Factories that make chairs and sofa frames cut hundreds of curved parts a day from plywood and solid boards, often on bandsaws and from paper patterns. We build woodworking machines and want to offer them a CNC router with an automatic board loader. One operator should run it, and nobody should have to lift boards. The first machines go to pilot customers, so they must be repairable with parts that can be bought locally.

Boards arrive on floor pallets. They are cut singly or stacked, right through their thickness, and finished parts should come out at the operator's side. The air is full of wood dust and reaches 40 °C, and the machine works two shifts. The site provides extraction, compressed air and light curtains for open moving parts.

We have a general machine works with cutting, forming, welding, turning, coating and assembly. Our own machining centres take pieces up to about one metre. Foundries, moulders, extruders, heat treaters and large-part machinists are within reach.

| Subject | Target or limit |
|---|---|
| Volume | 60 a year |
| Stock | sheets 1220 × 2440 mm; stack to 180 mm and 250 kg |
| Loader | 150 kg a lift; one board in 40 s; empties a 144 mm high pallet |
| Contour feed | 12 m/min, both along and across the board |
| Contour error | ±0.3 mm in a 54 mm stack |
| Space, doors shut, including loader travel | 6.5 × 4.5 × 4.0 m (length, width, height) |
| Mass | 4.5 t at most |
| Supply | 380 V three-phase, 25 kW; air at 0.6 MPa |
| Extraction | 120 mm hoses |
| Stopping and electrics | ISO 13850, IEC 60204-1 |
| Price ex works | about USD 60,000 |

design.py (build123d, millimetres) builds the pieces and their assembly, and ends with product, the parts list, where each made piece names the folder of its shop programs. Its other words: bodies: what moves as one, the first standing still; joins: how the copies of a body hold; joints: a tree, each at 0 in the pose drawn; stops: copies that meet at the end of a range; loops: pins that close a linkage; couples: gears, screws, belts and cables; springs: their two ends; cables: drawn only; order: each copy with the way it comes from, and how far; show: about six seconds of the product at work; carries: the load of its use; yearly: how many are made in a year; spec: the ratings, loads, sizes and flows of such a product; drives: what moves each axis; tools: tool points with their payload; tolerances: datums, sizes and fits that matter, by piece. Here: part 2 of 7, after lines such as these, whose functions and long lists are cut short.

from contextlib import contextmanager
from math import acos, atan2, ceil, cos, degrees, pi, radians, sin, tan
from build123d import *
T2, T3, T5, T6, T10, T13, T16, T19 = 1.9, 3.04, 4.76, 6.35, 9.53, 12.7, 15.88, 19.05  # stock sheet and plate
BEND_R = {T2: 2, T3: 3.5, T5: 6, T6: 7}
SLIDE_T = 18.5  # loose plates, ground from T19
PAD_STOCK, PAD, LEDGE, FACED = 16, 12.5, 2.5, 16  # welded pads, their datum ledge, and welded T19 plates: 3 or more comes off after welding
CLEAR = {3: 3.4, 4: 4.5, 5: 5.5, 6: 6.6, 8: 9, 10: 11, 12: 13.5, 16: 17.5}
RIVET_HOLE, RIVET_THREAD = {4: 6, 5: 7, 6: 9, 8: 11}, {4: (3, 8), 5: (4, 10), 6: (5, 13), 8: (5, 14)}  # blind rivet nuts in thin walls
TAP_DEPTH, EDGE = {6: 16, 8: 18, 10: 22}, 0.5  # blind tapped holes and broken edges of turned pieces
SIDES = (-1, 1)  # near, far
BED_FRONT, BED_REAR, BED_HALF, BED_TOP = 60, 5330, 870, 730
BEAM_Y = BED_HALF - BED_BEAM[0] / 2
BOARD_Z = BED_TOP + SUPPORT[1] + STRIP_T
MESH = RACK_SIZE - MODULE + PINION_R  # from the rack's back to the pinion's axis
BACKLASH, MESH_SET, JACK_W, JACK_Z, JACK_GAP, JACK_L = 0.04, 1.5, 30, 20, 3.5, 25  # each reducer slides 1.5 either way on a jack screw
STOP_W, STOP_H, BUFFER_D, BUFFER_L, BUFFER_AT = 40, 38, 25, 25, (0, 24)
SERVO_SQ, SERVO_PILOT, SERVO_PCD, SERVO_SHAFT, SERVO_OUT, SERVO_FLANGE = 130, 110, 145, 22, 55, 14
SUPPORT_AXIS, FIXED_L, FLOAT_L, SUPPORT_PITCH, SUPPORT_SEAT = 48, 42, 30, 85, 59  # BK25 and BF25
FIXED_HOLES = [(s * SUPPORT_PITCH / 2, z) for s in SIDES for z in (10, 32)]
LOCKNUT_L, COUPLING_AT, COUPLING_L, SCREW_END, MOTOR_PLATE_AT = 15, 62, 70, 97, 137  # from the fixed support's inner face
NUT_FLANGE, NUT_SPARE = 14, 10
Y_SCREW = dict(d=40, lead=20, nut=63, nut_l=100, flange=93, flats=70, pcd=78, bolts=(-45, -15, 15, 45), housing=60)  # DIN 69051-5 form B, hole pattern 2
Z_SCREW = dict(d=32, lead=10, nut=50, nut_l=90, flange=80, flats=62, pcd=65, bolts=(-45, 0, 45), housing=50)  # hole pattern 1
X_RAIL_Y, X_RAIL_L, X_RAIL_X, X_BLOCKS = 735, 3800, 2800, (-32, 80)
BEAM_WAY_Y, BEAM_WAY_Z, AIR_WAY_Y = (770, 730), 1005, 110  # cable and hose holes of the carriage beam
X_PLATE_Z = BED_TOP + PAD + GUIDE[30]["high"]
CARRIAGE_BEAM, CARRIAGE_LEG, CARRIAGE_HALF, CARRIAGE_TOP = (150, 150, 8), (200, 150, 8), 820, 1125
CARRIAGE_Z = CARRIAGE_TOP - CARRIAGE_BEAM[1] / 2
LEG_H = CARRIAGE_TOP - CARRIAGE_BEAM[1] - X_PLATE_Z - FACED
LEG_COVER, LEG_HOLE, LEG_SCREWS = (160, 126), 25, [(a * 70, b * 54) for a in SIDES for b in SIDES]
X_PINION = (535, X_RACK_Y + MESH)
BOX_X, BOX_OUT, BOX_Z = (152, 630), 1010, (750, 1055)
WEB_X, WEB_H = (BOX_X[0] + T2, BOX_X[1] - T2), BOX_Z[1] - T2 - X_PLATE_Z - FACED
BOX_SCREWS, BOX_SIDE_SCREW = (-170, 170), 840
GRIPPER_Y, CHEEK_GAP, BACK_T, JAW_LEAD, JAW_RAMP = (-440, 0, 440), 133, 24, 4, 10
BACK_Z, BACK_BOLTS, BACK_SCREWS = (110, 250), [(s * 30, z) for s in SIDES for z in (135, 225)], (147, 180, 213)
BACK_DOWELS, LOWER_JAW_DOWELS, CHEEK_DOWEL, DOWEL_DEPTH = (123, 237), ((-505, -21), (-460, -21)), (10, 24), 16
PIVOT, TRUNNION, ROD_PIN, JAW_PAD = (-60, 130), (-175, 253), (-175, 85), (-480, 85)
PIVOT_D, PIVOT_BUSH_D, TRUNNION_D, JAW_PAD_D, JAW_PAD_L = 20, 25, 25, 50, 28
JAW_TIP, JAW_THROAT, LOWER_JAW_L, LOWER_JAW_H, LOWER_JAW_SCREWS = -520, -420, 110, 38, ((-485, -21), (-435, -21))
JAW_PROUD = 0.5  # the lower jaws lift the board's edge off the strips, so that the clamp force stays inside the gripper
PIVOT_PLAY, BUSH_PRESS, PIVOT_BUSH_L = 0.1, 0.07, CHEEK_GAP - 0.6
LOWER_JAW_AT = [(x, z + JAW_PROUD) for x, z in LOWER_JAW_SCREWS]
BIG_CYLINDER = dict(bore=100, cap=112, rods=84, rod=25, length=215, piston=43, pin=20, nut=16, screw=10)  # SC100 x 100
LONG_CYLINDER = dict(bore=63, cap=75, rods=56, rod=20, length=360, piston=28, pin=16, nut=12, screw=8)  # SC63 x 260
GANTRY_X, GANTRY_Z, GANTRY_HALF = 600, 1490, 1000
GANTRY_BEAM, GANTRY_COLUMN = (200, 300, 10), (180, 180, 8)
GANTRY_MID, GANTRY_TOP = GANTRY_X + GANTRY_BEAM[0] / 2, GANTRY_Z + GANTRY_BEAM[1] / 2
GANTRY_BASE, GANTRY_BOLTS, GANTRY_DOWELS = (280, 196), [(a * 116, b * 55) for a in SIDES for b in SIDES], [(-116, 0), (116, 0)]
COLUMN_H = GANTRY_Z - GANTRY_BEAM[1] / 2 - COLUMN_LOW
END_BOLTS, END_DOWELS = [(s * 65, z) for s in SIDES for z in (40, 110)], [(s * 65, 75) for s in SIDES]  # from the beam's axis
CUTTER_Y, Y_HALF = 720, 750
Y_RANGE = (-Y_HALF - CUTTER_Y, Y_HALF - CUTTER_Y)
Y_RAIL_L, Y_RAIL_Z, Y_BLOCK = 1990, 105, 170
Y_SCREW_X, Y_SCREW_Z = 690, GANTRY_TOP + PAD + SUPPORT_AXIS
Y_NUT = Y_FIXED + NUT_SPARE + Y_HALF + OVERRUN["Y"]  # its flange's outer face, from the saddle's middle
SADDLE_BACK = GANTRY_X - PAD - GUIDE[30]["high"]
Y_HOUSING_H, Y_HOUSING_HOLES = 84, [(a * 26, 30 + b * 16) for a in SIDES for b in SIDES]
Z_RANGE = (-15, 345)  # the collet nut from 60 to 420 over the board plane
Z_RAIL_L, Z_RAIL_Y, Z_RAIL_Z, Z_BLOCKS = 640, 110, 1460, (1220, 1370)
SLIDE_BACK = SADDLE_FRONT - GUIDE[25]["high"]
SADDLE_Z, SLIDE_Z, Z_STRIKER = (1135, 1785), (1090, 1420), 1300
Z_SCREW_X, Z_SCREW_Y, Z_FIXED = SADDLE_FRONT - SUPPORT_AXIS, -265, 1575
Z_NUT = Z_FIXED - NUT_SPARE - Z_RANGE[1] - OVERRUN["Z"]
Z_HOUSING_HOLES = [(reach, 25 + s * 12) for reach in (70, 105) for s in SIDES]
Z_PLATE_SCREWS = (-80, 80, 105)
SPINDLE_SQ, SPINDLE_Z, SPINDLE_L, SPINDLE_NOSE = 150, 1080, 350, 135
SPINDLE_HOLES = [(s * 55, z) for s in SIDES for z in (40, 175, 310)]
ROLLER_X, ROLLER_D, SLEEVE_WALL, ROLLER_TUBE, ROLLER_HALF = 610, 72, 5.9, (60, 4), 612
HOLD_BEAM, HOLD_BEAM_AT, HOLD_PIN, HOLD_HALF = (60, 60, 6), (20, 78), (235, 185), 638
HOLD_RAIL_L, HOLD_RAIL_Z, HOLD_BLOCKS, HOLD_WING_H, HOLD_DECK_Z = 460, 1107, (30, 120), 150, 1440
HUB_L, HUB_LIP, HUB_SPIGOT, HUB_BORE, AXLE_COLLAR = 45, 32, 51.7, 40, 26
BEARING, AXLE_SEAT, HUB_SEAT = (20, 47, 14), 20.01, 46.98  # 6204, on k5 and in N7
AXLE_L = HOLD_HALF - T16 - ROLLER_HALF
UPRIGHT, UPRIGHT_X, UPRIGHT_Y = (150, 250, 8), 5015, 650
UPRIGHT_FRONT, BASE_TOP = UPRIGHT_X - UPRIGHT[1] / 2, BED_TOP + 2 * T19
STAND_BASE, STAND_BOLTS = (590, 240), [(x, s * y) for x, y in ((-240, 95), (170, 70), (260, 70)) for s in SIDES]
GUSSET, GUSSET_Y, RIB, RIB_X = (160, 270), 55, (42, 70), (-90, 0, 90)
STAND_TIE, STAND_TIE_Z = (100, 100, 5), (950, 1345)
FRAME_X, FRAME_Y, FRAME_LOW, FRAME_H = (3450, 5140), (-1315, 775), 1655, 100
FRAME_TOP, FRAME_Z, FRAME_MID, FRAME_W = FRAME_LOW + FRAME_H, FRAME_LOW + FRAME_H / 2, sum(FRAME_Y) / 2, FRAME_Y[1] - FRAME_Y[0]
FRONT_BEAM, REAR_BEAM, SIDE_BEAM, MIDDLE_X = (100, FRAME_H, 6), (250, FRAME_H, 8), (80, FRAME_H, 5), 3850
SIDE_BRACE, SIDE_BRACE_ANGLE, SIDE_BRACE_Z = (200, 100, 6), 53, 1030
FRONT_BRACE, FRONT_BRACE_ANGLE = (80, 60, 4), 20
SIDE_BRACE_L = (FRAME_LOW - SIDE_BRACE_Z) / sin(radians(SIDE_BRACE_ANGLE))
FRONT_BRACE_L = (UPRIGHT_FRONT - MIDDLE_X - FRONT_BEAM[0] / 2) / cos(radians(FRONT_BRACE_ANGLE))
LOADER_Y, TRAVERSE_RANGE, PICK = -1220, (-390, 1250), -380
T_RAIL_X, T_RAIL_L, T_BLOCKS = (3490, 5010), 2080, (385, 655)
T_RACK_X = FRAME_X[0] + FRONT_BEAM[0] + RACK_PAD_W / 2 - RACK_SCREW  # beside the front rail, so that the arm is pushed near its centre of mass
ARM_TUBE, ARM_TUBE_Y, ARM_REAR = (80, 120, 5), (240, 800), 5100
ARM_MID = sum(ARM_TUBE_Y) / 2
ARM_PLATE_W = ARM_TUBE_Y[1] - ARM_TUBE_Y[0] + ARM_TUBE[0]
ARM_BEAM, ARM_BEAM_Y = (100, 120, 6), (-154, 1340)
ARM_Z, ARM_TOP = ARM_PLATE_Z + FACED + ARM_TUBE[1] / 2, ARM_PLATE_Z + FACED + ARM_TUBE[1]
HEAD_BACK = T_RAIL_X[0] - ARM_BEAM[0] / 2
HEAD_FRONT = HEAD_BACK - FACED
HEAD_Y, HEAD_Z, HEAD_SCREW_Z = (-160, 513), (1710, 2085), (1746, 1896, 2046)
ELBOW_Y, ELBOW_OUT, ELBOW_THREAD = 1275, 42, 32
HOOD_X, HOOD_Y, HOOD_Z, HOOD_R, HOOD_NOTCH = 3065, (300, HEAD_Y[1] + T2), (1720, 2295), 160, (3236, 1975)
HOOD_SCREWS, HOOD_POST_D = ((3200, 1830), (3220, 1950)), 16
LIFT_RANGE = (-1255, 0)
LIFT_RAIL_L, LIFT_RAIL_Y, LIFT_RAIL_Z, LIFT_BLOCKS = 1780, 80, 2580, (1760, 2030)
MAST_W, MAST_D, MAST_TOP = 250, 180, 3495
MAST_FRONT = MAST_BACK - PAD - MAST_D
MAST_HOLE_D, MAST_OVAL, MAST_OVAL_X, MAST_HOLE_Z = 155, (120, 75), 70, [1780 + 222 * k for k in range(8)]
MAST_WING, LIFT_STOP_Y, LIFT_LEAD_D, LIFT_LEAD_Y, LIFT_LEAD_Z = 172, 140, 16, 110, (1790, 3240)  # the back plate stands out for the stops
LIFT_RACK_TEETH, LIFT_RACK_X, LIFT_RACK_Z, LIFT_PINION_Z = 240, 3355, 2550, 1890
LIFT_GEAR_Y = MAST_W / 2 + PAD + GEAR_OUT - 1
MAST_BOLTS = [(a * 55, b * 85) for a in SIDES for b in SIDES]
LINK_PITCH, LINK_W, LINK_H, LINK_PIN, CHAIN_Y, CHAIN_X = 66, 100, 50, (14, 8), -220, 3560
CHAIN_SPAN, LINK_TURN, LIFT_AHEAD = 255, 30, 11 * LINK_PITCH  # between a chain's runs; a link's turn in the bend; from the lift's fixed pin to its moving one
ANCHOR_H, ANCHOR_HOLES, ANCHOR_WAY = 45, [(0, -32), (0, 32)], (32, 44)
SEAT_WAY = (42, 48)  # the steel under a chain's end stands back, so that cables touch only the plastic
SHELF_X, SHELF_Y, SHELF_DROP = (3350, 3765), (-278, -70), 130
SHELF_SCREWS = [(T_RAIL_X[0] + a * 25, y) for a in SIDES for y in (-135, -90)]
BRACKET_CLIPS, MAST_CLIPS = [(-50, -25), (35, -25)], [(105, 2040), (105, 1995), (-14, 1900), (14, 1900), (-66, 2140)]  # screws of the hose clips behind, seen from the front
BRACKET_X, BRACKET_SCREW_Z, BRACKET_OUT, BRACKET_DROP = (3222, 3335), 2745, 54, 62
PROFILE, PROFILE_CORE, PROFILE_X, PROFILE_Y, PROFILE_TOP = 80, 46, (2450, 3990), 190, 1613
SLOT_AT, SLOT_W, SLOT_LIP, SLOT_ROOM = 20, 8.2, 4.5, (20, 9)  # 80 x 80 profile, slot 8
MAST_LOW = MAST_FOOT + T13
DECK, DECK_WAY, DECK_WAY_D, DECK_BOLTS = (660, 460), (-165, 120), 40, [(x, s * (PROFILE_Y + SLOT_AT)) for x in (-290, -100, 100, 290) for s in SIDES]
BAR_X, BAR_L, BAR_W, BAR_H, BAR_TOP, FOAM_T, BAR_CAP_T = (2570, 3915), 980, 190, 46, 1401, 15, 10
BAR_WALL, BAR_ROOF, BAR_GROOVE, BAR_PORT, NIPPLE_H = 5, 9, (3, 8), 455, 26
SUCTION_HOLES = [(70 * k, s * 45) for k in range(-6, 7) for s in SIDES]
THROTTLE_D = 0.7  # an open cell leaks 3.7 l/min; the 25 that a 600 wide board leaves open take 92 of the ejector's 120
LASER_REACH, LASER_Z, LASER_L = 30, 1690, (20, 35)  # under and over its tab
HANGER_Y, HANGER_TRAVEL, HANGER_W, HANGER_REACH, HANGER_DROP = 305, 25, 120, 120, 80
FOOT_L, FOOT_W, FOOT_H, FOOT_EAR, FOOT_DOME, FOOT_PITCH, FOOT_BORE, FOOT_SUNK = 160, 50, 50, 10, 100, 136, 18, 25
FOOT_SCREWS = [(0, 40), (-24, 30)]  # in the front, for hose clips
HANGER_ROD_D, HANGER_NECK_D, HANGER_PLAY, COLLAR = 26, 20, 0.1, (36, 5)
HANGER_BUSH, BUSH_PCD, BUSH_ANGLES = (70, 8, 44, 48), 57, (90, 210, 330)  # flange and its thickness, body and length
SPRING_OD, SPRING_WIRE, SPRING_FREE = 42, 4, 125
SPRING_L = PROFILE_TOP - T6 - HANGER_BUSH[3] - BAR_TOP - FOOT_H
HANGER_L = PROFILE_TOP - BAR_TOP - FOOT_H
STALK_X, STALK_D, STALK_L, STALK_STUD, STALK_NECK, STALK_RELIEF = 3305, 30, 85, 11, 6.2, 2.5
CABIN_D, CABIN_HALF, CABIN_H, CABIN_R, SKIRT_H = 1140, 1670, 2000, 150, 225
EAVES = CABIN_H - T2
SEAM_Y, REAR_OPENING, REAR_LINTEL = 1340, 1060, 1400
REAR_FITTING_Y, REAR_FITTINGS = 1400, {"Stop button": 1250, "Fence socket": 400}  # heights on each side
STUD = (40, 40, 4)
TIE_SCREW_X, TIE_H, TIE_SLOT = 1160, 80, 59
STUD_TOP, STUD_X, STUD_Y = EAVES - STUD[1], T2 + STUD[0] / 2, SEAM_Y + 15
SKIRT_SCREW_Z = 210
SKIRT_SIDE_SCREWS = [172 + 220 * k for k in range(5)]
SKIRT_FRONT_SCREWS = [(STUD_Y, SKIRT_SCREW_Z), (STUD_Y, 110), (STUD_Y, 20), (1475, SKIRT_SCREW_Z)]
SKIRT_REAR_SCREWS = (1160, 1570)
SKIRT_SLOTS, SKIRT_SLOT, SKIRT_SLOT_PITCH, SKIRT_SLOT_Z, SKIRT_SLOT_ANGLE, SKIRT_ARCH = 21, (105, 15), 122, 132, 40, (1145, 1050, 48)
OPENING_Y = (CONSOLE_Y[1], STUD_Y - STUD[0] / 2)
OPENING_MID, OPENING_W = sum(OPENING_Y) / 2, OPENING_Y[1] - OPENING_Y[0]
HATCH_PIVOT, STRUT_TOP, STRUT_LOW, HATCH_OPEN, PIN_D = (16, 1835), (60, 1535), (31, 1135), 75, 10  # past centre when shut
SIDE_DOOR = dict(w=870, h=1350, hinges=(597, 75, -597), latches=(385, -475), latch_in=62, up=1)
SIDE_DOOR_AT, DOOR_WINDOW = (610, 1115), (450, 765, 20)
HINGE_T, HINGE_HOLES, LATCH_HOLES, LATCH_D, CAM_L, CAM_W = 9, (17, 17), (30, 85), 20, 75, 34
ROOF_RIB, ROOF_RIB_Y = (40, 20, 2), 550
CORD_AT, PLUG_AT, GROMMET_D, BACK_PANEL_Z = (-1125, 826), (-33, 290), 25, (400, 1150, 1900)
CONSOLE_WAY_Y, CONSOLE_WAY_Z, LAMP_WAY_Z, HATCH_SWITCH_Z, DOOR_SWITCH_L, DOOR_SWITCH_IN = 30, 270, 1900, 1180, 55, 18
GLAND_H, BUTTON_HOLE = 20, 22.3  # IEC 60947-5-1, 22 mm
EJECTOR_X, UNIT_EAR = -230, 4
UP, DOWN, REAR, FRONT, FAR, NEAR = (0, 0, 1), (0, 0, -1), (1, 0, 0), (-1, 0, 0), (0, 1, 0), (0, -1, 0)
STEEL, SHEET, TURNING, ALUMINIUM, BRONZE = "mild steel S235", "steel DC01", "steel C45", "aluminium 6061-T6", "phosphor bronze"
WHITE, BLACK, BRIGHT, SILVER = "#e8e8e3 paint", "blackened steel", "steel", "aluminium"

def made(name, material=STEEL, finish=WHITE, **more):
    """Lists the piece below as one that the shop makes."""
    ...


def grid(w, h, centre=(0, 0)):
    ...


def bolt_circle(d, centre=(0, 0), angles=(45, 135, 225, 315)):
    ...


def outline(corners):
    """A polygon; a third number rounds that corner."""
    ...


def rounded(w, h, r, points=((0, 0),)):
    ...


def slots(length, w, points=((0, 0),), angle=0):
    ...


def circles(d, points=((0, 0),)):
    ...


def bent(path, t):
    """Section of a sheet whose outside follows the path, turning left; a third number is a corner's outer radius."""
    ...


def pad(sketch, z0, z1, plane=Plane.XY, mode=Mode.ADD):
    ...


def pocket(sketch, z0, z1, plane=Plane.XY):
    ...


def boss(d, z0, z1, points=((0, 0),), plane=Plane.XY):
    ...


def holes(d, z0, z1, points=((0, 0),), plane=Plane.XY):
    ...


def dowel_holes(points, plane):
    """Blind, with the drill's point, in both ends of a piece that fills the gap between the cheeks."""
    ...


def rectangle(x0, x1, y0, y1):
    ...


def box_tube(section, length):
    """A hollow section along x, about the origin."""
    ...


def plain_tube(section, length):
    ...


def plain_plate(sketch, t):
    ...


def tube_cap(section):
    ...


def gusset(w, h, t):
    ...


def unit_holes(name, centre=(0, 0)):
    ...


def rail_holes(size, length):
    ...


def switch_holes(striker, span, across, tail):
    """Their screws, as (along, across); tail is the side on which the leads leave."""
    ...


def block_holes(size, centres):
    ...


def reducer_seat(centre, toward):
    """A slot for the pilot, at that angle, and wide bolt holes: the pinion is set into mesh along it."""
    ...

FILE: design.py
@made("Jack lug")
def make_jack_lug():
    """Its screw pushes a reducer toward the rack."""
    half = JACK_W / 2
    with BuildPart() as piece:
        pad(outline([(-half, 0), (half, 0), (half, JACK_Z + 12, 4), (-half, JACK_Z + 12, 4)]), 0, T10)
        holes(8, 0, T10, [(0, JACK_Z)])
    return piece.part


def servo_seat(centre):
    holes(SERVO_PILOT, 0, T19, [centre])
    holes(8, 0, T19, bolt_circle(SERVO_PCD, centre))


# ======================================================================== carriage and grippers
X_BLOCK_BOLTS = block_holes(30, [(x, s * X_RAIL_Y) for x in X_BLOCKS for s in SIDES])


@made("Carriage plate")
def make_carriage_plate():
    """y counts outward from the bed's middle; the near one lies on its other face."""
    with BuildPart() as piece:
        pad(outline([(-68, 612, 10), (160, 612, 10), (160, 780, 10), (610, 780, 10), (610, 970, 20), (160, 970, 10),
                     (160, 895), (140, 895, 10), (100, 832, 10), (-68, 832, 10)]), 0, FACED)
        holes(CLEAR[8], 0, FACED, block_holes(30, [(x, X_RAIL_Y) for x in X_BLOCKS]))
        reducer_seat(X_PINION, 90)
    return piece.part


@made("Carriage leg")
def make_carriage_leg():
    with BuildPart() as piece:
        box_tube(CARRIAGE_LEG, LEG_H)
        holes(LEG_HOLE, 0, CARRIAGE_LEG[0], plane=Plane.XZ)
        holes(5, 0, CARRIAGE_LEG[0], LEG_SCREWS, Plane.XZ)
    return piece.part


@made("Leg cover", SHEET)
def make_leg_cover():
    return plain_plate(rounded(*LEG_COVER, 4) - circles(CLEAR[5], LEG_SCREWS), T2)


@made("Carriage beam")
def make_carriage_beam():
    """Its +y face looks toward the cabin."""
    half = CARRIAGE_BEAM[0] / 2
    with BuildPart() as piece:
        box_tube(CARRIAGE_BEAM, 2 * (CARRIAGE_HALF - T5))
        holes(8, -half, 0, [(y + a, BOARD_Z + z - CARRIAGE_Z) for y in GRIPPER_Y for a, z in BACK_BOLTS], Plane.XZ)
        holes(16, -half, half, [(y, half - x) for x, y in X_BLOCK_BOLTS if x > 0])  # the way to the block screws under the legs
        holes(GROMMET_D, -half, 0, [(y + AIR_WAY_Y, 0) for y in GRIPPER_Y], Plane.XZ)  # air lines
        holes(GROMMET_D, 0, half, [(s * y, BEAM_WAY_Z - CARRIAGE_Z) for s in SIDES for y in BEAM_WAY_Y], Plane.XZ)  # cables
    return piece.part


@made("Carriage beam cap")
def make_carriage_beam_cap():
    return tube_cap(CARRIAGE_BEAM)


@made("Drive web")
def make_drive_web():
    """Stiffens the carriage plate and closes the drive box."""
    half = (WEB_X[1] - WEB_X[0]) / 2
    with BuildPart() as piece:
        pad(outline([(-half, 0), (half, 0), (half, WEB_H, 3), (-half, WEB_H, 3)]), -T10 / 2, T10 / 2)
        pocket(rounded(70, 60, 20, [(65 - half, WEB_H - 50)]), -T10, T10)
        holes(5, -WEB_H, 14 - WEB_H, [(x, 0) for x in BOX_SCREWS], Plane.XZ)
        holes(5, half - 14, half, [(BOX_SIDE_SCREW - X_PLATE_Z - FACED, 0)], Plane.YZ)
    return piece.part


@made("Drive cover", SHEET)
def make_drive_cover():
    """Its pierced outer wall lies at z = 0, with y up from the lower edge."""
    half, h, depth = (BOX_X[1] - BOX_X[0]) / 2, BOX_Z[1] - BOX_Z[0], BOX_OUT - CARRIAGE_HALF + 4
    corner, web = BEND_R[T2] + T2 + 1, CARRIAGE_HALF + T10 / 2 - BOX_OUT
    with BuildPart() as piece:
        pad(bent([(half, -depth), (half, 0), (-half, 0), (-half, -depth)], T2), corner - h, 0, Plane.XZ)
        pad(bent([(h, -depth), (h, 0), (0, 0)], T2), corner - half, half - corner, Plane.YZ)
        pocket(rectangle(0, X_PLATE_Z + FACED + 2 - BOX_Z[0], -depth, -110), -half, half, Plane.YZ)  # passes rack and plate
        with BuildSketch():
            with Locations((0, h / 2)), GridLocations(72, 38, 5, 7):
                Polygon((-22, 0), (8, -14), (22, -14), (-8, 0), (22, 14), (8, 14), align=None)
        extrude(amount=-T2, mode=Mode.SUBTRACT)
        holes(CLEAR[5], -h, T2 - h, [(x, web) for x in BOX_SCREWS], Plane.XZ)
        holes(CLEAR[5], -half, half, [(BOX_SIDE_SCREW - BOX_Z[0], web)], Plane.YZ)
    return piece.part


@made("Gripper back", finish=BLACK)
def make_gripper_back():
    half = CHEEK_GAP / 2
    with BuildPart() as piece:
        pad(rectangle(-half, half, *BACK_Z), 0, BACK_T)
        holes(CLEAR[8], 0, BACK_T, BACK_BOLTS)
        for x in (-half, half - 18):
            holes(8, x, x + 18, [(z, BACK_T / 2) for z in BACK_SCREWS], Plane.YZ)
        dowel_holes([(z, BACK_T / 2) for z in BACK_DOWELS], Plane.YZ)
    return piece.part


CHEEK_SCREWS = [*[(-BACK_T / 2, z) for z in BACK_SCREWS], PIVOT, *LOWER_JAW_AT]
CHEEK_DOWELS = {"back": [(-BACK_T / 2, z) for z in BACK_DOWELS], "jaw": [(x, z + JAW_PROUD) for x, z in LOWER_JAW_DOWELS]}


@made("Gripper cheek", finish=BLACK)
def make_gripper_cheek():
    """The upright edge at the throat pushes the board. The dowels in the back take its moment: 5.7 kN each at peak thrust."""
    with BuildPart() as piece:
        pad(outline([(0, 95), (0, BACK_Z[1]), (-90, BACK_Z[1], 8), (-110, 282, 8), (-235, 282, 8), (-265, 240, 8), (-250, 122, 8),
                     (JAW_THROAT, 122, 8), (JAW_THROAT, -2), (JAW_TIP + 20, -2), (JAW_TIP, -10), (JAW_TIP, -42, 8), (-220, -42, 20), (-100, 95, 20)]), 0, T13)
        holes(CLEAR[8], 0, T13, CHEEK_SCREWS)
        holes(CHEEK_DOWEL[0], 0, T13, CHEEK_DOWELS["back"] + CHEEK_DOWELS["jaw"])
        holes(TRUNNION_D, 0, T13, [TRUNNION])
    return piece.part


@made("Lower jaw", finish=BLACK)
def make_lower_jaw():
    """Its ramp slides under the board."""
    half, heel = CHEEK_GAP / 2, JAW_TIP + LOWER_JAW_L
    with BuildPart() as piece:
        pad(outline([(JAW_TIP, -LOWER_JAW_H), (heel, -LOWER_JAW_H), (heel, 0), (JAW_TIP + JAW_LEAD / tan(radians(JAW_RAMP)), 0), (JAW_TIP, -JAW_LEAD)]), -half, half, Plane.XZ)
        for y in (-half, half - 18):
            holes(8, y, y + 18, LOWER_JAW_SCREWS, Plane.XZ)
        dowel_holes(LOWER_JAW_DOWELS, Plane.XZ)
    return piece.part


@made("Jaw lever", "structural steel S355", BLACK)
def make_jaw_lever():
    """Its underside is hollowed to pass the corner of 200 thick stock."""
    with BuildPart() as piece:
        pad(outline([(-32, 100, 20), (-32, 160, 26), (-88, 160, 15), (-140, 114, 20), (-400, 114, 30), (-498, 102, 14), (-498, 70, 14), (-462, 70, 20), (JAW_THROAT, 86, 40), (-150, 56, 30)]), -T19 / 2, T19 / 2)
        holes(PIVOT_BUSH_D, -T19, T19, [PIVOT])
        holes(BIG_CYLINDER["pin"], -T19, T19, [ROD_PIN])
        holes(CLEAR[10], -T19, T19, [JAW_PAD])
    return piece.part


def ring(outside, inside, length, edge=EDGE):
    with BuildPart() as piece:
        boss(outside, 0, length)
        chamfer(piece.edges().filter_by(GeomType.CIRCLE), edge)
        holes(inside, 0, length)
    return piece.part


def spacer(d, length, screw):
    with BuildPart() as piece:
        boss(d, 0, length)
        chamfer(piece.edges().filter_by(GeomType.CIRCLE), EDGE)
        holes(screw, 0, TAP_DEPTH[screw])
        holes(screw, length - TAP_DEPTH[screw], length)
    return piece.part


@made("Jaw pivot", TURNING, BRIGHT)
def make_jaw_pivot():
    return spacer(PIVOT_D - PIVOT_PLAY, CHEEK_GAP, 8)


@made("Pivot bush", BRONZE, "bronze")
def make_pivot_bush():
    return ring(PIVOT_BUSH_D + BUSH_PRESS, PIVOT_D, PIVOT_BUSH_L)


@made("Jaw pad", TURNING, BLACK)
def make_jaw_pad():
    """Knurled; turned on its bolt when worn."""
    return ring(JAW_PAD_D, CLEAR[10], JAW_PAD_L, 1)


# ======================================================================== gantry, saddle, Z slide
def gantry_plate(bolt):
    with BuildPart() as piece:
        pad(rounded(*GANTRY_BASE, 10), 0, FACED)
        holes(bolt, 0, FACED, GANTRY_BOLTS)
        holes(10, 0, FACED, GANTRY_DOWELS)
    return piece.part


@made("Gantry seat")
def make_gantry_seat():
    return gantry_plate(16)


@made("Gantry foot")
def make_gantry_foot():
    return gantry_plate(CLEAR[16])


@made("Gantry column")
def make_gantry_column():
    with BuildPart() as piece:
        box_tube(GANTRY_COLUMN, COLUMN_H)
        holes(5, 0, GANTRY_COLUMN[1], [(y, x) for x, y in unit_holes("Lubricator")])
    return piece.part


@made("Gantry beam")
def make_gantry_beam():
    """Its +y face carries the rails."""
    with BuildPart() as piece:
        add(plain_tube(GANTRY_BEAM, 2 * GANTRY_HALF))
        holes(3, -GANTRY_BEAM[0], 0, switch_holes(CUTTER_Y, Y_RANGE, 0, -1), Plane.XZ)
    return piece.part


@made("Gantry cap")
def make_gantry_cap():
    return tube_cap(GANTRY_BEAM)


@made("Gantry end")
def make_gantry_end():
    """Closes the beam's near end, and is faced square to the rail pads."""
    with BuildPart() as piece:
        pad(rounded(GANTRY_BEAM[0] - 4, GANTRY_BEAM[1] - 4, 13), 0, FACED)
        holes(8, 0, FACED, END_BOLTS)
        holes(10, 0, FACED, END_DOWELS)
    return piece.part


@made("Y motor plate")
def make_y_motor_plate():
    """The origin is on the beam's axis. It is shifted on its screws until the motor runs true with the ball screw, and then dowelled."""
    half, axis = GANTRY_BEAM[0] / 2, (Y_SCREW_X - GANTRY_MID, Y_SCREW_Z - GANTRY_Z)
    with BuildPart() as piece:
        pad(outline([(-half, 15, 15), (half, 15, 15), (half, axis[1] + 75, 25), (-half, axis[1] + 75, 25)]), 0, T19)
        servo_seat(axis)
        holes(CLEAR[10], 0, T19, END_BOLTS)
        holes(10, 0, T19, END_DOWELS)
    return piece.part


@made("Cylinder deck")
def make_cylinder_deck():
    reach = ROLLER_X + HOLD_PIN[0] - GANTRY_X - GANTRY_BEAM[0]
    with BuildPart() as piece:
        pad(outline([(-reach, -50), (45, -50, 10), (45, 50, 10), (-reach, 50)]), -T16, 0)
        holes(48, -T16, 0)
        holes(CLEAR[8], -T16, 0, grid(LONG_CYLINDER["rods"], LONG_CYLINDER["rods"]))
    return piece.part


Y_HOUSING_BOLTS = [(Y_NUT + NUT_FLANGE + along, Y_SCREW_Z + across) for across, along in Y_HOUSING_HOLES]
Y_BLOCK_AT = grid(2 * Y_BLOCK, 2 * Y_RAIL_Z, (0, GANTRY_Z))
Z_HOUSING_BOLTS = [(Z_SCREW_Y + reach, Z_NUT - NUT_FLANGE - down) for reach, down in Z_HOUSING_HOLES]
Z_BLOCK_AT = [(s * Z_RAIL_Y, z) for s in SIDES for z in Z_BLOCKS]


@made("Saddle")
def make_saddle():
    """Seen from behind: x is the machine's y, y its height; the front face lies at z = 0."""
    shoulder, (low, high) = Z_FIXED + MOTOR_PLATE_AT, SADDLE_Z
    with BuildPart() as piece:
        pad(outline([(-150, low, 15), (150, low, 15), (215, 1300, 15), (215, high, 15), (-135, high, 10), (-135, shoulder), (-360, shoulder), (-360, 1540, 15), (-215, 1300, 15)]), 0, SLIDE_T)
        holes(CLEAR[8], 0, SLIDE_T, block_holes(30, Y_BLOCK_AT))
        holes(CLEAR[10], 0, SLIDE_T, Y_HOUSING_BOLTS)
        holes(6, 0, SLIDE_T, [(s * Z_RAIL_Y, Z_RAIL_Z + z) for s in SIDES for z, _ in rail_holes(25, Z_RAIL_L)])
        holes(10, 0, SLIDE_T, [(Z_SCREW_Y + y, Z_FIXED + z) for y, z in FIXED_HOLES])
        holes(3, 0, 10, [(y, z) for z, y in switch_holes(Z_STRIKER, Z_RANGE, 0, 1)])
        holes(8, -shoulder, 20 - shoulder, [(Z_SCREW_Y + y, SLIDE_T / 2) for y in Z_PLATE_SCREWS], Plane.XZ)
    return piece.part


@made("Z motor plate", finish=BLACK)
def make_z_motor_plate():
    with BuildPart() as piece:
        pad(outline([(-70, -95, 10), (70, -95, 10), (70, 120, 10), (-70, 120, 10)]), 0, T19)
        servo_seat((0, 0))
        holes(CLEAR[8], 0, T19, [(SUPPORT_AXIS + SLIDE_T / 2, y) for y in Z_PLATE_SCREWS])
    return piece.part


@made("Z slide")
def make_z_slide():
    """Drawn as the saddle is."""
    (low, high), ear = SLIDE_Z, Z_NUT - NUT_FLANGE - Z_SCREW["housing"] / 2
    with BuildPart() as piece:
        pad(outline([(-80, low, 15), (80, low, 15), (140, ear, 15), (140, high, 15), (-140, high, 15),
                     (-140, ear + 30, 10), (-212, ear + 30, 8), (-212, ear - 30, 8), (-115, ear - 30, 10)]), 0, SLIDE_T)
        holes(CLEAR[6], 0, SLIDE_T, block_holes(25, Z_BLOCK_AT))
        holes(CLEAR[8], 0, SLIDE_T, Z_HOUSING_BOLTS)
        holes(CLEAR[10], 0, SLIDE_T, [(y, SPINDLE_Z + z) for y, z in SPINDLE_HOLES])
    return piece.part


def nut_holes(screw):
    return bolt_circle(screw["pcd"], angles=[side + a for side in (0, 180) for a in screw["bolts"]])


def nut_seat(screw):
    """The nut's flange bears on z = 0."""
    holes(screw["nut"], -screw["housing"], 0)
    holes(8, -20, 0, nut_holes(screw))


@made("Y nut housing", ALUMINIUM, SILVER)
def make_y_nut_housing():
    reach, half = Y_SCREW_X - SADDLE_BACK, Y_HOUSING_H / 2
    with BuildPart() as piece:
        pad(outline([(-reach, -half), (50, -half, 15), (50, half, 15), (-reach, half)]), -Y_SCREW["housing"], 0)
        nut_seat(Y_SCREW)
        holes(10, -reach, 26 - reach, [(across, -along) for across, along in Y_HOUSING_HOLES], Plane.YZ)
    return piece.part


@made("Z nut housing", ALUMINIUM, SILVER)
def make_z_nut_housing():
    """Its arm reaches along x, behind the Z slide."""
    face = Z_SCREW_X - SLIDE_BACK
    with BuildPart() as piece:
        pad(outline([(-44, -36, 10), (120, -36), (120, face), (40, face, 10), (40, 36, 6), (-44, 36, 10)]), -Z_SCREW["housing"], 0)
        nut_seat(Z_SCREW)
        holes(8, -face, 36, [(reach, -down) for reach, down in Z_HOUSING_HOLES], Plane.XZ)
    return piece.part


# ======================================================================== hold-down
@made("Hold-down end")
def make_hold_down_end():
    with BuildPart() as piece:
        pad(outline([(-26, -26, 20), (26, -26, 20), (120, -8, 20), (262, -8, 5), (262, 208, 20), (210, 208, 20), (195, 135, 20), (-26, 115, 20)]), -T16 / 2, T16 / 2)
        holes(CLEAR[10], -T16, T16)
        holes(LONG_CYLINDER["pin"], -T16, T16, [HOLD_PIN])
    return piece.part


WING_BOLTS = block_holes(25, [(0, z - sum(HOLD_BLOCKS) / 2) for z in HOLD_BLOCKS])


@made("Hold-down wing")
def make_hold_down_wing():
    """The origin lies between its two blocks, and x runs outward. It is faced and drilled after welding, to the span of the rails."""
    root, half = HOLD_HALF - BEAM_Y, HOLD_WING_H / 2
    with BuildPart() as piece:
        pad(outline([(root, -half), (32, -half, 10), (32, half, 10), (root, half)]), -FACED / 2, FACED / 2)
        holes(CLEAR[6], -FACED, FACED, WING_BOLTS)
    return piece.part


@made("Hold-down beam")
def make_hold_down_beam():
    return plain_tube(HOLD_BEAM, 2 * (HOLD_HALF - T16))


@made("Roller tube", finish=BRIGHT)
def make_roller_tube():
    half = ROLLER_HALF - HUB_LIP
    with BuildPart() as piece:
        boss(ROLLER_TUBE[0], -half, half, plane=Plane.YZ)
        holes(ROLLER_TUBE[0] - 2 * ROLLER_TUBE[1], -half, half, plane=Plane.YZ)
    return piece.part


@made("Roller sleeve", "rubber NBR", "black rubber")
def make_roller_sleeve():
    half = ROLLER_HALF - HUB_LIP - 8
    with BuildPart() as piece:
        boss(ROLLER_D, -half, half, plane=Plane.YZ)
        holes(ROLLER_D - 2 * SLEEVE_WALL, -half, half, plane=Plane.YZ)
    return piece.part


@made("Roller hub", finish=BRIGHT)
def make_roller_hub():
    """Seat for a 6204 bearing."""
    with BuildPart() as piece:
        boss(ROLLER_TUBE[0], -HUB_LIP, 0)
        boss(HUB_SPIGOT, -HUB_L, -HUB_LIP)
        holes(HUB_SEAT, -BEARING[2], 0)
        holes(HUB_BORE, -HUB_L, 0)
        rims = piece.edges().filter_by(GeomType.CIRCLE).group_by(Axis.Z)
        chamfer([*rims[-1], rims[0].sort_by(SortBy.RADIUS)[-1]], EDGE)
    return piece.part


@made("Stub axle", TURNING, BRIGHT)
def make_stub_axle():
    with BuildPart() as piece:
        boss(AXLE_COLLAR, 0, AXLE_L)
        boss(AXLE_SEAT, -BEARING[2], 0)
        chamfer(piece.edges().filter_by(GeomType.CIRCLE).group_by(Axis.Z)[0], EDGE)
        holes(10, -BEARING[2], AXLE_L)
    return piece.part


# ======================================================================== loader stand
def stand_plate(bolt):
    with BuildPart() as piece:
        pad(rounded(*STAND_BASE, 12), 0, T19)
        holes(bolt, 0, T19, STAND_BOLTS)
    return piece.part


@made("Stand seat")
def make_stand_seat():
    return stand_plate(16)


@made("Stand foot")
def make_stand_foot():
    return stand_plate(CLEAR[16])


@made("Upright")
def make_upright():
    with BuildPart() as piece:
        add(plain_tube(UPRIGHT, FRAME_LOW - BASE_TOP))
        holes(5, -UPRIGHT[1], 0, [(y, x) for x, y in unit_holes("Stop station")])
    return piece.part


@made("Laser tab")
def make_laser_tab():
    with BuildPart() as piece:
        pad(outline([(-LASER_REACH, -15), (15, -15, 5), (15, 15, 5), (-LASER_REACH, 15)]), 0, T6)
        holes(12, 0, T6)  # M12 x 1
    return piece.part


@made("Upright gusset")
def make_upright_gusset():
    return gusset(*GUSSET, T13)


@made("Upright rib")
def make_upright_rib():
    return gusset(*RIB, T13)


@made("Stand tie")
def make_stand_tie():
    return plain_tube(STAND_TIE, 2 * UPRIGHT_Y - UPRIGHT[0])


def brace(section, length, start, end):
    """A tube whose ends lean by these angles."""
    h = section[1]
    a, b = h * tan(radians(start)), h * tan(radians(end))
    with BuildPart() as piece:
        box_tube(section, length + 4 * h)
        pad(outline([(-length / 2 - a, -h), (length / 2 - b, -h), (length / 2 + b, h), (a - length / 2, h)]), -section[0], section[0], Plane.XZ, Mode.INTERSECT)
        holes(6, -h, 0)  # vent for welding
    return piece.part


@made("Side brace")
def make_side_brace():
    return brace(SIDE_BRACE, SIDE_BRACE_L, SIDE_BRACE_ANGLE, SIDE_BRACE_ANGLE - 90)


@made("Front brace")
def make_front_brace():
    return brace(FRONT_BRACE, FRONT_BRACE_L, FRONT_BRACE_ANGLE, FRONT_BRACE_ANGLE)

@made("Rear beam")
def make_rear_beam():
    return plain_tube(REAR_BEAM, FRAME_W)


@made("Front beam")
def make_front_beam():
    return plain_tube(FRONT_BEAM, FRAME_W)


@made("Middle beam")
def make_middle_beam():
    with BuildPart() as piece:
        add(plain_tube(FRONT_BEAM, FRAME_W - 2 * SIDE_BEAM[0]))
        holes(3, 0, FRAME_H, switch_holes(LOADER_Y + ARM_MID - FRAME_MID, TRAVERSE_RANGE, 0, -1))
    return piece.part


@made("Side beam")
def make_side_beam():
    return plain_tube(SIDE_BEAM, UPRIGHT_FRONT - FRAME_X[0] - FRONT_BEAM[0])


@made("Rear beam cap")
def make_rear_beam_cap():
    return tube_cap(REAR_BEAM)


@made("Front beam cap")
def make_front_beam_cap():
    return tube_cap(FRONT_BEAM)


# ======================================================================== loader arm
ARM_BLOCK_AT = [(0, y - ARM_MID) for y in T_BLOCKS]
LIFT_BLOCK_AT = [(s * LIFT_RAIL_Y, z) for s in SIDES for z in LIFT_BLOCKS]
T_PINION = (T_RACK_X + MESH - T_RAIL_X[0], 0)
LIFT_PINION = (LIFT_RACK_X - MESH, LIFT_PINION_Z)


@made("Arm front plate")
def make_arm_front_plate():
    """Its ear behind the arm beam carries the traverse drive and, at its tip, the striker."""
    half, edge, tip = ARM_PLATE_W / 2, ARM_BEAM[0] / 2 - 5, MIDDLE_X - T_RAIL_X[0] + STOP_W / 2 + 10
    with BuildPart() as piece:
        pad(outline([(-edge, -half, 8), (edge, -half, 8), (200, -80, 40), (tip, -40, 10),
                     (tip, 40, 10), (200, 80, 40), (edge, half, 8), (-edge, half, 8)]), 0, FACED)
        holes(CLEAR[6], 0, FACED, block_holes(25, ARM_BLOCK_AT))
        reducer_seat(T_PINION, 0)
    return piece.part


@made("Arm rear plate")
def make_arm_rear_plate():
    half = ARM_PLATE_W / 2
    with BuildPart() as piece:
        pad(outline([(-60, -half, 10), (100, -half, 10), (100, half, 10), (-60, half, 10)]), 0, FACED)
        holes(CLEAR[6], 0, FACED, block_holes(25, ARM_BLOCK_AT))
    return piece.part


@made("Arm tube")
def make_arm_tube():
    return plain_tube(ARM_TUBE, ARM_REAR - HEAD_BACK - ARM_BEAM[0])


@made("Arm tube cap")
def make_arm_tube_cap():
    return tube_cap(ARM_TUBE)


@made("Arm beam")
def make_arm_beam():
    """Its +y face looks toward the cabin."""
    mid, h = sum(ARM_BEAM_Y) / 2, ARM_BEAM[1]
    with BuildPart() as piece:
        box_tube(ARM_BEAM, ARM_BEAM_Y[1] - ARM_BEAM_Y[0])
        holes(13, -h, h, block_holes(25, [(y - mid, 0) for y in T_BLOCKS]))  # the way to the block screws
        holes(6, 0, h, [(y - mid, x - T_RAIL_X[0]) for x, y in SHELF_SCREWS])
        holes(ELBOW_THREAD, -h, 0, [(ELBOW_Y - mid, 0)], Plane.XZ)  # M32 x 1.5 for the conduit elbow
        holes(ELBOW_THREAD, 0, h, [(ELBOW_Y - mid, 0)], Plane.XZ)
    return piece.part


@made("Arm beam cap")
def make_arm_beam_cap():
    return tube_cap(ARM_BEAM)


@made("Head plate")
def make_head_plate():
    """Seen from behind: x is the arm's y, y the height; the front face lies at z = 0."""
    with BuildPart() as piece:
        pad(rectangle(*HEAD_Y, *HEAD_Z), 0, FACED)
        fillet(piece.edges().filter_by(Axis.Z), 5)
        holes(CLEAR[6], 0, FACED, block_holes(25, LIFT_BLOCK_AT))
        for y in (HEAD_Y[0], HEAD_Y[1] - 14):
            holes(5, y, y + 14, [(z, FACED / 2) for z in HEAD_SCREW_Z], Plane.YZ)
    return piece.part


@made("Lift drive plate")
def make_lift_drive_plate():
    """The origin is on the pinion's axis."""
    x, z = LIFT_PINION
    with BuildPart() as piece:
        pad(outline([(-120, -85, 15), (HEAD_FRONT - x, -85), (HEAD_FRONT - x, 85), (-120, 85, 15)]), 0, T19)
        reducer_seat((0, 0), 0)
        holes(CLEAR[6], 0, T19, [(a - x, b - z) for a, b in HOOD_SCREWS])
    return piece.part


@made("Hood post", TURNING, BLACK)
def make_hood_post():
    return spacer(HOOD_POST_D, HOOD_Y[0] - LIFT_GEAR_Y, 6)


HOOD_PATH = [(HEAD_BACK - HOOD_X, HEAD_Z[1] + 3 - HOOD_Z[0]), (HEAD_BACK - HOOD_X, HOOD_Z[1] - HOOD_Z[0]), (0, HOOD_Z[1] - HOOD_Z[0], HOOD_R), (0, 0)]


@made("Hood wrap", SHEET)
def make_hood_wrap():
    with BuildPart() as piece:
        pad(bent(HOOD_PATH, T2), 0, HOOD_Y[1] - HOOD_Y[0] - 2 * T2)
    return piece.part


@made("Hood near side", SHEET)
def make_hood_near_side():
    x, z, head = HOOD_NOTCH[0] - HOOD_X, HOOD_NOTCH[1] - HOOD_Z[0], HEAD_FRONT - 2 - HOOD_X
    with BuildPart() as piece:
        pad(outline([*HOOD_PATH, (x, 0), (x, z, 50), (head, z), (head, HOOD_PATH[0][1])]), 0, T2)
        holes(CLEAR[6], 0, T2, [(a - HOOD_X, b - HOOD_Z[0]) for a, b in HOOD_SCREWS])
    return piece.part


@made("Hood far side", SHEET)
def make_hood_far_side():
    back = HEAD_BACK - HOOD_X
    with BuildPart() as piece:
        pad(outline([*HOOD_PATH[1:], (back, 0)]), 0, T2)
        holes(CLEAR[5], 0, T2, [(back - FACED / 2, z - HOOD_Z[0]) for z in HEAD_SCREW_Z])
        holes(38, 0, T2, [(back - ELBOW_OUT, ARM_Z - HOOD_Z[0])])
    return piece.part


@made("Head guard", SHEET)
def make_head_guard():
    """Covers the lift blocks; the origin is at the head plate's near rear edge."""
    with BuildPart() as piece:
        pad(bent([(-100, 30), (-100, -T2), (8, -T2)], T2), 0, HEAD_Z[1] - HEAD_Z[0])
        holes(CLEAR[5], 0, T2, [(-FACED / 2, z - HEAD_Z[0]) for z in HEAD_SCREW_Z], Plane.XZ)
    return piece.part


@made("Chain shelf", SHEET)
def make_chain_shelf():
    """The origin lies under the chain's fixed end."""
    near, far = (y - CHAIN_Y for y in SHELF_Y)
    with BuildPart() as piece:
        pad(bent([(far, T3), (near, T3), (near, T3 - SHELF_DROP)], T3), SHELF_X[0] - CHAIN_X, SHELF_X[1] - CHAIN_X, Plane.YZ)
        pocket(rectangle(SHELF_X[0] - CHAIN_X, HEAD_BACK + 12 - CHAIN_X, near + 25, far), 0, T3)
        holes(CLEAR[6], 0, T3, [(x - CHAIN_X, y - CHAIN_Y) for x, y in SHELF_SCREWS])
        holes(RIVET_HOLE[6], 0, T3, ANCHOR_HOLES)
        pocket(rounded(*SEAT_WAY, 8), 0, T3)
    return piece.part


CHAIN_END = (CHAIN_X - CHAIN_SPAN, ARM_TOP + T3 + LIFT_AHEAD)
BRACKET_SCREWS = [(sum(BRACKET_X) / 2 + s * 25, BRACKET_SCREW_Z) for s in SIDES]


@made("Chain bracket", SHEET)
def make_chain_bracket():
    """The origin lies under the chain's moving end."""
    x, z = CHAIN_END
    wall, front, rear, corner = -MAST_W / 2 - CHAIN_Y, BRACKET_X[0] - x, BRACKET_X[1] - x, BEND_R[T3] + T3 + 2
    with BuildPart() as piece:
        pad(bent([(-BRACKET_OUT, -T3), (wall, -T3), (wall, BRACKET_SCREW_Z + 15 - z)], T3), front + corner, rear, Plane.YZ)
        pad(bent([(rear, 0), (front, 0), (front, -BRACKET_DROP)], T3), corner - wall, BRACKET_OUT, Plane.XZ)
        holes(CLEAR[6], -wall, T3 - wall, [(a - x, b - z) for a, b in BRACKET_SCREWS], Plane.XZ)
        holes(RIVET_HOLE[6], front, front + T3, [(-y, z) for y, z in BRACKET_CLIPS], Plane.YZ)
        holes(RIVET_HOLE[6], -T3, 0, ANCHOR_HOLES)
        pocket(rounded(*SEAT_WAY, 8), -T3, 0)
    return piece.part


# ======================================================================== lift column and suction frame
@made("Column channel")
def make_column_channel():
    half, heights = MAST_W / 2, [z - MAST_LOW for z in MAST_HOLE_Z]
    with BuildPart() as piece:
        pad(bent([(MAST_D, half), (0, half), (0, -half), (MAST_D, -half)], T5), 0, MAST_TOP - MAST_LOW)
        holes(MAST_HOLE_D, 0, T5, [(0, z) for z in heights], Plane.YZ)
        holes(5, 0, T5, [(-y, z - MAST_LOW) for y, z in MAST_CLIPS], Plane.YZ)
        pocket(slots(*MAST_OVAL, [(MAST_OVAL_X, z) for z in heights], 90), -half, half, Plane.XZ)
        holes(RIVET_HOLE[6], 0, half, [(x - MAST_FRONT, z - MAST_LOW) for x, z in BRACKET_SCREWS], Plane.XZ)
    return piece.part


@made("Column back")
def make_column_back():
    with BuildPart() as piece:
        pad(rectangle(-MAST_W / 2, MAST_WING, 0, MAST_TOP - MAST_LOW), 0, PAD)
        holes(6, 0, PAD, [(s * LIFT_RAIL_Y, LIFT_RAIL_Z + z - MAST_LOW) for s in SIDES for z, _ in rail_holes(25, LIFT_RAIL_L)])
        holes(LIFT_LEAD_D, 0, PAD, [(LIFT_LEAD_Y, z - MAST_LOW) for z in LIFT_LEAD_Z])
        holes(3, 0, PAD, [(y, LIFT_PINION_Z - MAST_LOW - down) for down, y in switch_holes(0, LIFT_RANGE, LIFT_STOP_Y, -1)])
    return piece.part


@made("Column diaphragm")
def make_column_diaphragm():
    half = MAST_W / 2 - T5
    with BuildPart() as piece:
        pad(outline([(T5, -half, 8), (MAST_D, -half), (MAST_D, half), (T5, half, 8)]), 0, T6)
        pocket(rounded(110, 190, 30, [(MAST_D / 2, 0)]), 0, T6)  # for hoses and leads
    return piece.part


@made("Column foot")
def make_column_foot():
    with BuildPart() as piece:
        pad(rounded(MAST_D + PAD, MAST_W, 5), 0, T13)
        holes(12, 0, T13, MAST_BOLTS)
    return piece.part


@made("Column cap")
def make_column_cap():
    return plain_plate(rounded(MAST_D + PAD, MAST_W, 10), T5)


@made("Frame deck", ALUMINIUM)
def make_frame_deck():
    with BuildPart() as piece:
        pad(rounded(*DECK, 15), 0, T13)
        holes(CLEAR[12], 0, T13, MAST_BOLTS)
        holes(CLEAR[8], 0, T13, DECK_BOLTS)
        holes(DECK_WAY_D, 0, T13, [DECK_WAY])
        holes(5, 0, T13, unit_holes("Ejector", (EJECTOR_X, 0)))
    return piece.part


def profile_section():
    """80 x 80 with two T-slots a side."""
    half, (room, deep) = PROFILE / 2, SLOT_ROOM
    slot = [(half, SLOT_W / 2), (half - SLOT_LIP, SLOT_W / 2), (half - SLOT_LIP, room / 2), (half - SLOT_LIP - 3, room / 2), (half - SLOT_LIP - deep, room / 2 - 5)]
    with BuildSketch(mode=Mode.PRIVATE) as sketch:
        Rectangle(PROFILE, PROFILE)
        chamfer(sketch.vertices(), 2)
        Rectangle(PROFILE_CORE, PROFILE_CORE, mode=Mode.SUBTRACT)
        with PolarLocations(0, 4), Locations((0, -SLOT_AT), (0, SLOT_AT)):
            Polygon(*slot, *[(x, -y) for x, y in reversed(slot)], align=None, mode=Mode.SUBTRACT)
    return sketch.sketch


@made("Frame profile", "aluminium 6063-T6", SILVER)
def make_frame_profile():
    with BuildPart() as piece:
        pad(profile_section(), 0, PROFILE_X[1] - PROFILE_X[0], Plane.YZ)
    return piece.part


HANGER_BOLTS = [(s * 30, -PROFILE / 2 - SLOT_AT) for s in SIDES]
HANGER_WALL = PROFILE_Y + PROFILE / 2 - HANGER_Y


@made("Hanger bracket")
def make_hanger_bracket():
    """The rod passes the origin; the back lies toward -y."""
    half, corner, tip = HANGER_W / 2, BEND_R[T6] + T6 + 2, HANGER_WALL + HANGER_REACH
    with BuildPart() as piece:
        pad(bent([(half, -HANGER_DROP), (half, 0), (-half, 0), (-half, -HANGER_DROP)], T6), -tip, -HANGER_WALL - corner, Plane.XZ)
        pocket(outline([(tip, -34), (tip, -HANGER_DROP), (HANGER_WALL + corner + 20, -HANGER_DROP)]), -half, half, Plane.YZ)
        pad(bent([(tip, 0), (HANGER_WALL, 0), (HANGER_WALL, -HANGER_DROP)], T6), corner - half, half - corner, Plane.YZ)
        holes(HANGER_NECK_D + 2, -T6, 0)
        holes(CLEAR[5], -T6, 0, bolt_circle(BUSH_PCD, angles=BUSH_ANGLES))
        holes(CLEAR[8], 0, -HANGER_WALL, HANGER_BOLTS, Plane.XZ)
    return piece.part


@made("Hanger bush", BRONZE, "bronze")
def make_hanger_bush():
    flange, flange_t, body, length = HANGER_BUSH
    with BuildPart() as piece:
        boss(flange, -flange_t, 0)
        boss(body, -length, -flange_t)
        holes(HANGER_NECK_D, -length, 0)
        chamfer(piece.edges().filter_by(GeomType.CIRCLE).group_by(Axis.Z)[0], EDGE)
        holes(5, -flange_t, 0, bolt_circle(BUSH_PCD, angles=BUSH_ANGLES))
    return piece.part


@made("Hanger rod", TURNING, BRIGHT)
def make_hanger_rod():
    """Its shoulder meets the bush at the end of the float."""
    with BuildPart() as piece:
        boss(HANGER_ROD_D, 0, SPRING_L - HANGER_TRAVEL)
        boss(HANGER_NECK_D - HANGER_PLAY, 0, HANGER_L)
        rims = piece.edges().filter_by(GeomType.CIRCLE).group_by(Axis.Z)
        chamfer(rims[0] + rims[-1], EDGE)
        holes(10, 0, TAP_DEPTH[10])
        holes(8, HANGER_L - TAP_DEPTH[8], HANGER_L)
    return piece.part


@made("Hanger collar", TURNING, BLACK)
def make_hanger_collar():
    return ring(COLLAR[0], CLEAR[8], COLLAR[1])


@made("Hanger spring", "spring steel", BLACK)
def make_hanger_spring():
    with BuildPart() as piece:
        boss(SPRING_OD, 0, SPRING_L)
        holes(SPRING_OD - 2 * SPRING_WIRE, 0, SPRING_L)
    return piece.part


@made("Hanger foot", ALUMINIUM)
def make_hanger_foot():
    """Drawn on its side: y is up."""
    a, b = FOOT_L / 2, FOOT_DOME / 2
    with BuildPart() as piece:
        pad(outline([(-a, 0), (a, 0), (a, FOOT_EAR), (b, FOOT_EAR, 8), (b, FOOT_H, 27), (-b, FOOT_H, 27), (-b, FOOT_EAR, 8), (-a, FOOT_EAR)]), -FOOT_W / 2, FOOT_W / 2)
        holes(CLEAR[8], -FOOT_H, 0, [(s * FOOT_PITCH / 2, 0) for s in SIDES], Plane.XZ)
        holes(CLEAR[10], -FOOT_H, 0, plane=Plane.XZ)
        holes(FOOT_BORE, -FOOT_SUNK, 0, plane=Plane.XZ)
        holes(6, -FOOT_W / 2, -FOOT_W / 2 + TAP_DEPTH[6], FOOT_SCREWS)
    return piece.part


def bar_section():
    """One vacuum chamber, with a groove along each side."""
    deep, wide = BAR_GROOVE
    with BuildSketch(mode=Mode.PRIVATE) as sketch:
        add(rectangle(-BAR_W / 2, BAR_W / 2, -BAR_H, 0))
        add(rectangle(BAR_WALL + deep - BAR_W / 2, BAR_W / 2 - BAR_WALL - deep, BAR_WALL - BAR_H, -BAR_ROOF), mode=Mode.SUBTRACT)
        with Locations(*[(s * BAR_W / 2, -BAR_H / 2) for s in SIDES]):
            Rectangle(2 * deep, wide, mode=Mode.SUBTRACT)
    return sketch.sketch


@made("Suction bar", "aluminium 6063-T6", SILVER)
def make_suction_bar():
    with BuildPart() as piece:
        pad(bar_section(), -BAR_L / 2, BAR_L / 2, Plane.YZ)
        holes(8, -BAR_ROOF, 0, [(a * HANGER_Y + b * FOOT_PITCH / 2, 0) for a in SIDES for b in SIDES])
        holes(20, -BAR_ROOF, 0, [(BAR_PORT, 0)])  # M20 x 1.5 for the hose nipple
        holes(THROTTLE_D, -BAR_H, BAR_WALL - BAR_H, SUCTION_HOLES)
    return piece.part


@made("Bar cap", "ABS", "black plastic")
def make_bar_cap():
    return plain_plate(rounded(BAR_W + 2, BAR_H + 4, 3, [(0, 2 - BAR_H / 2)]), BAR_CAP_T)


@made("Suction foam", "foam", "black rubber")
def make_suction_foam():
    with BuildPart() as piece:
        pad(rounded(BAR_L + 2 * BAR_CAP_T, BAR_W, 5), 0, FOAM_T)
        pocket(slots(64, 46, SUCTION_HOLES, 90), 0, FOAM_T)
    return piece.part


@made("Probe stalk", TURNING, BLACK)
def make_probe_stalk():
    with BuildPart() as piece:
        boss(STALK_D, 0, STALK_L)
        boss(8, -STALK_STUD, -STALK_RELIEF)
        boss(STALK_NECK, -STALK_RELIEF, 0)
        rims = piece.edges().filter_by(GeomType.CIRCLE).group_by(Axis.Z)
        chamfer(rims[0] + rims[-1], EDGE)
        holes(8, STALK_L - TAP_DEPTH[8], STALK_L)
    return piece.part


# ======================================================================== cabin
SIDE_RAIL_X = (CABIN_R, CABIN_D - T2 - STUD[0])
REAR_RAIL_Y = (REAR_OPENING + STUD[0], CABIN_HALF - T2 - STUD[0])
STUB_Y = (STUD_Y + STUD[0] / 2, CABIN_HALF - CABIN_R)


def stud(length, taps=()):
    """Tube of the cabin's frame, with holes for M5 rivet nuts in its +z face."""
    with BuildPart() as piece:
        box_tube(STUD, length)
        holes(RIVET_HOLE[5], 0, STUD[1], [(x - length / 2, 0) for x in taps])
    return piece.part


@made("Cabin post")
def make_cabin_post():
    return plain_tube(STUD, STUD_TOP)


def front_post(skirt, pivots, back):
    """Stands along x, with +z to the front and +y to the far side; pivots is the side on which the hatch hangs."""
    low = -STUD_TOP / 2
    with BuildPart() as piece:
        box_tube(STUD, STUD_TOP)
        if skirt:
            holes(RIVET_HOLE[5], 0, STUD[1], [(low + z, 0) for y, z in SKIRT_FRONT_SCREWS if y == STUD_Y])
        else:
            split(bisect_by=Plane.YZ.offset(low + SKIRT_H - STUD[1]))  # it ends at the rails, above the skirt's slots
        if pivots:
            holes(RIVET_HOLE[8], *sorted((0, -pivots * STUD[0])), [(low + z, STUD_X - x) for x, z in (HATCH_PIVOT, STRUT_LOW)], Plane.XZ)
        if back:
            holes(RIVET_HOLE[5], -STUD[1], 0, [(low + z, 0) for z in BACK_PANEL_Z])
        if pivots and back:
            holes(12, -STUD[0], STUD[0], [(low + HATCH_SWITCH_Z, 0)], Plane.XZ)  # M12 x 1 for the door switch
    return piece.part


@made("Hatch post")
def make_hatch_post():
    return front_post(True, -1, False)


@made("Middle post")
def make_middle_post():
    return front_post(False, 1, True)


@made("Console post")
def make_console_post():
    return front_post(True, 0, True)


@made("Eaves rail")
def make_eaves_rail():
    return plain_tube(STUD, 2 * STUB_Y[1])


@made("Roof rib")
def make_roof_rib():
    return plain_tube(ROOF_RIB, CABIN_D - 2 * (T2 + STUD[0]))


@made("Front rail")
def make_front_rail():
    return plain_tube(STUD, OPENING_W)


@made("Console rail")
def make_console_rail():
    return plain_tube(STUD, OPENING_Y[0] - STUD[0] + OPENING_Y[1])


@made("Corner rail")
def make_corner_rail():
    return stud(STUB_Y[1] - STUB_Y[0], [y - STUB_Y[0] for y, _ in SKIRT_FRONT_SCREWS if y > STUD_Y])


@made("Side rail")
def make_side_rail():
    return stud(SIDE_RAIL_X[1] - SIDE_RAIL_X[0], [x - SIDE_RAIL_X[0] for x in SKIRT_SIDE_SCREWS])


@made("Rear rail")
def make_rear_rail():
    return stud(REAR_RAIL_Y[1] - REAR_RAIL_Y[0], [y - REAR_RAIL_Y[0] for y in SKIRT_REAR_SCREWS])


@made("Cabin tie")
def make_cabin_tie():
    """Holds the cabin to the bed's side; the origin is at its screw. The upright slot lets the bed be levelled."""
    web = CABIN_D - STUD_X - T6 / 2 - TIE_SCREW_X
    with BuildPart() as piece:
        pad(bent([(web, REAR_OPENING - BED_HALF), (web, 0), (20, 0)], T6), -TIE_H / 2, TIE_H / 2)
        pocket(slots(TIE_SLOT, CLEAR[8], angle=90), -T6, 0, Plane.XZ)
    return piece.part


WALL_PATH = [(0, -SEAM_Y), (0, -CABIN_HALF, CABIN_R), (CABIN_D, -CABIN_HALF), (CABIN_D, -REAR_OPENING)]


def hinge_holes(door, leaf):
    """leaf: 1 on the wall, -1 on the door."""
    return [(door["w"] / 2 + leaf * HINGE_HOLES[0], y + s * HINGE_HOLES[1]) for y in door["hinges"] for s in SIDES]


def side_shell(upside):
    """The near one; the far door hangs upside down, and so do its hinges' holes."""
    wall = Plane((SIDE_DOOR_AT[0], -CABIN_HALF, SIDE_DOOR_AT[1]), REAR, NEAR)
    with BuildPart() as piece:
        pad(bent(WALL_PATH, T2), SKIRT_H + 2, EAVES)
        pocket(rounded(SIDE_DOOR["w"], SIDE_DOOR["h"], 2), -T2, 0, wall)
        holes(CLEAR[5], -T2, 0, [(x, upside * y) for x, y in hinge_holes(SIDE_DOOR, 1)], wall)
        holes(BUTTON_HOLE, CABIN_D - T2, CABIN_D, [(-REAR_FITTING_Y, z) for z in REAR_FITTINGS.values()], Plane.YZ)
    return piece.part


def other_hand(part):
    with BuildPart() as piece:
        add(part)
        mirror(about=Plane.XZ, mode=Mode.REPLACE)
    return piece.part


@made("Near shell", SHEET)
def make_near_shell():
    return side_shell(1)


@made("Far shell", SHEET)
def make_far_shell():
    return other_hand(side_shell(-1))


@made("Near skirt", SHEET)
def make_near_skirt():
    with BuildPart() as piece:
        pad(bent(WALL_PATH, T2), 2, SKIRT_H)
        holes(CLEAR[5] + 1, CABIN_HALF - T2, CABIN_HALF, [(x, SKIRT_SCREW_Z) for x in SKIRT_SIDE_SCREWS], Plane.XZ)
        holes(CLEAR[5] + 1, 0, T2, [(-y, z) for y, z in SKIRT_FRONT_SCREWS], Plane.YZ)
        holes(CLEAR[5] + 1, CABIN_D - T2, CABIN_D, [(-y, SKIRT_SCREW_Z) for y in SKIRT_REAR_SCREWS], Plane.YZ)
    return piece.part


@made("Far skirt", SHEET)
def make_far_skirt():
    return other_hand(make_near_skirt())


@made("Front skirt", SHEET)
def make_front_skirt():
    half, (foot, crown, rise) = SEAM_Y - 1, SKIRT_ARCH
    with BuildPart() as piece:
        pad(outline([(-half, 2), (-foot, 2), (-crown, rise), (crown, rise), (foot, 2), (half, 2), (half, SKIRT_H), (-half, SKIRT_H)]), 0, T2)
        pocket(slots(*SKIRT_SLOT, [(SKIRT_SLOT_PITCH * (k - SKIRT_SLOTS // 2), SKIRT_SLOT_Z) for k in range(SKIRT_SLOTS)], -SKIRT_SLOT_ANGLE), 0, T2)
    return piece.part
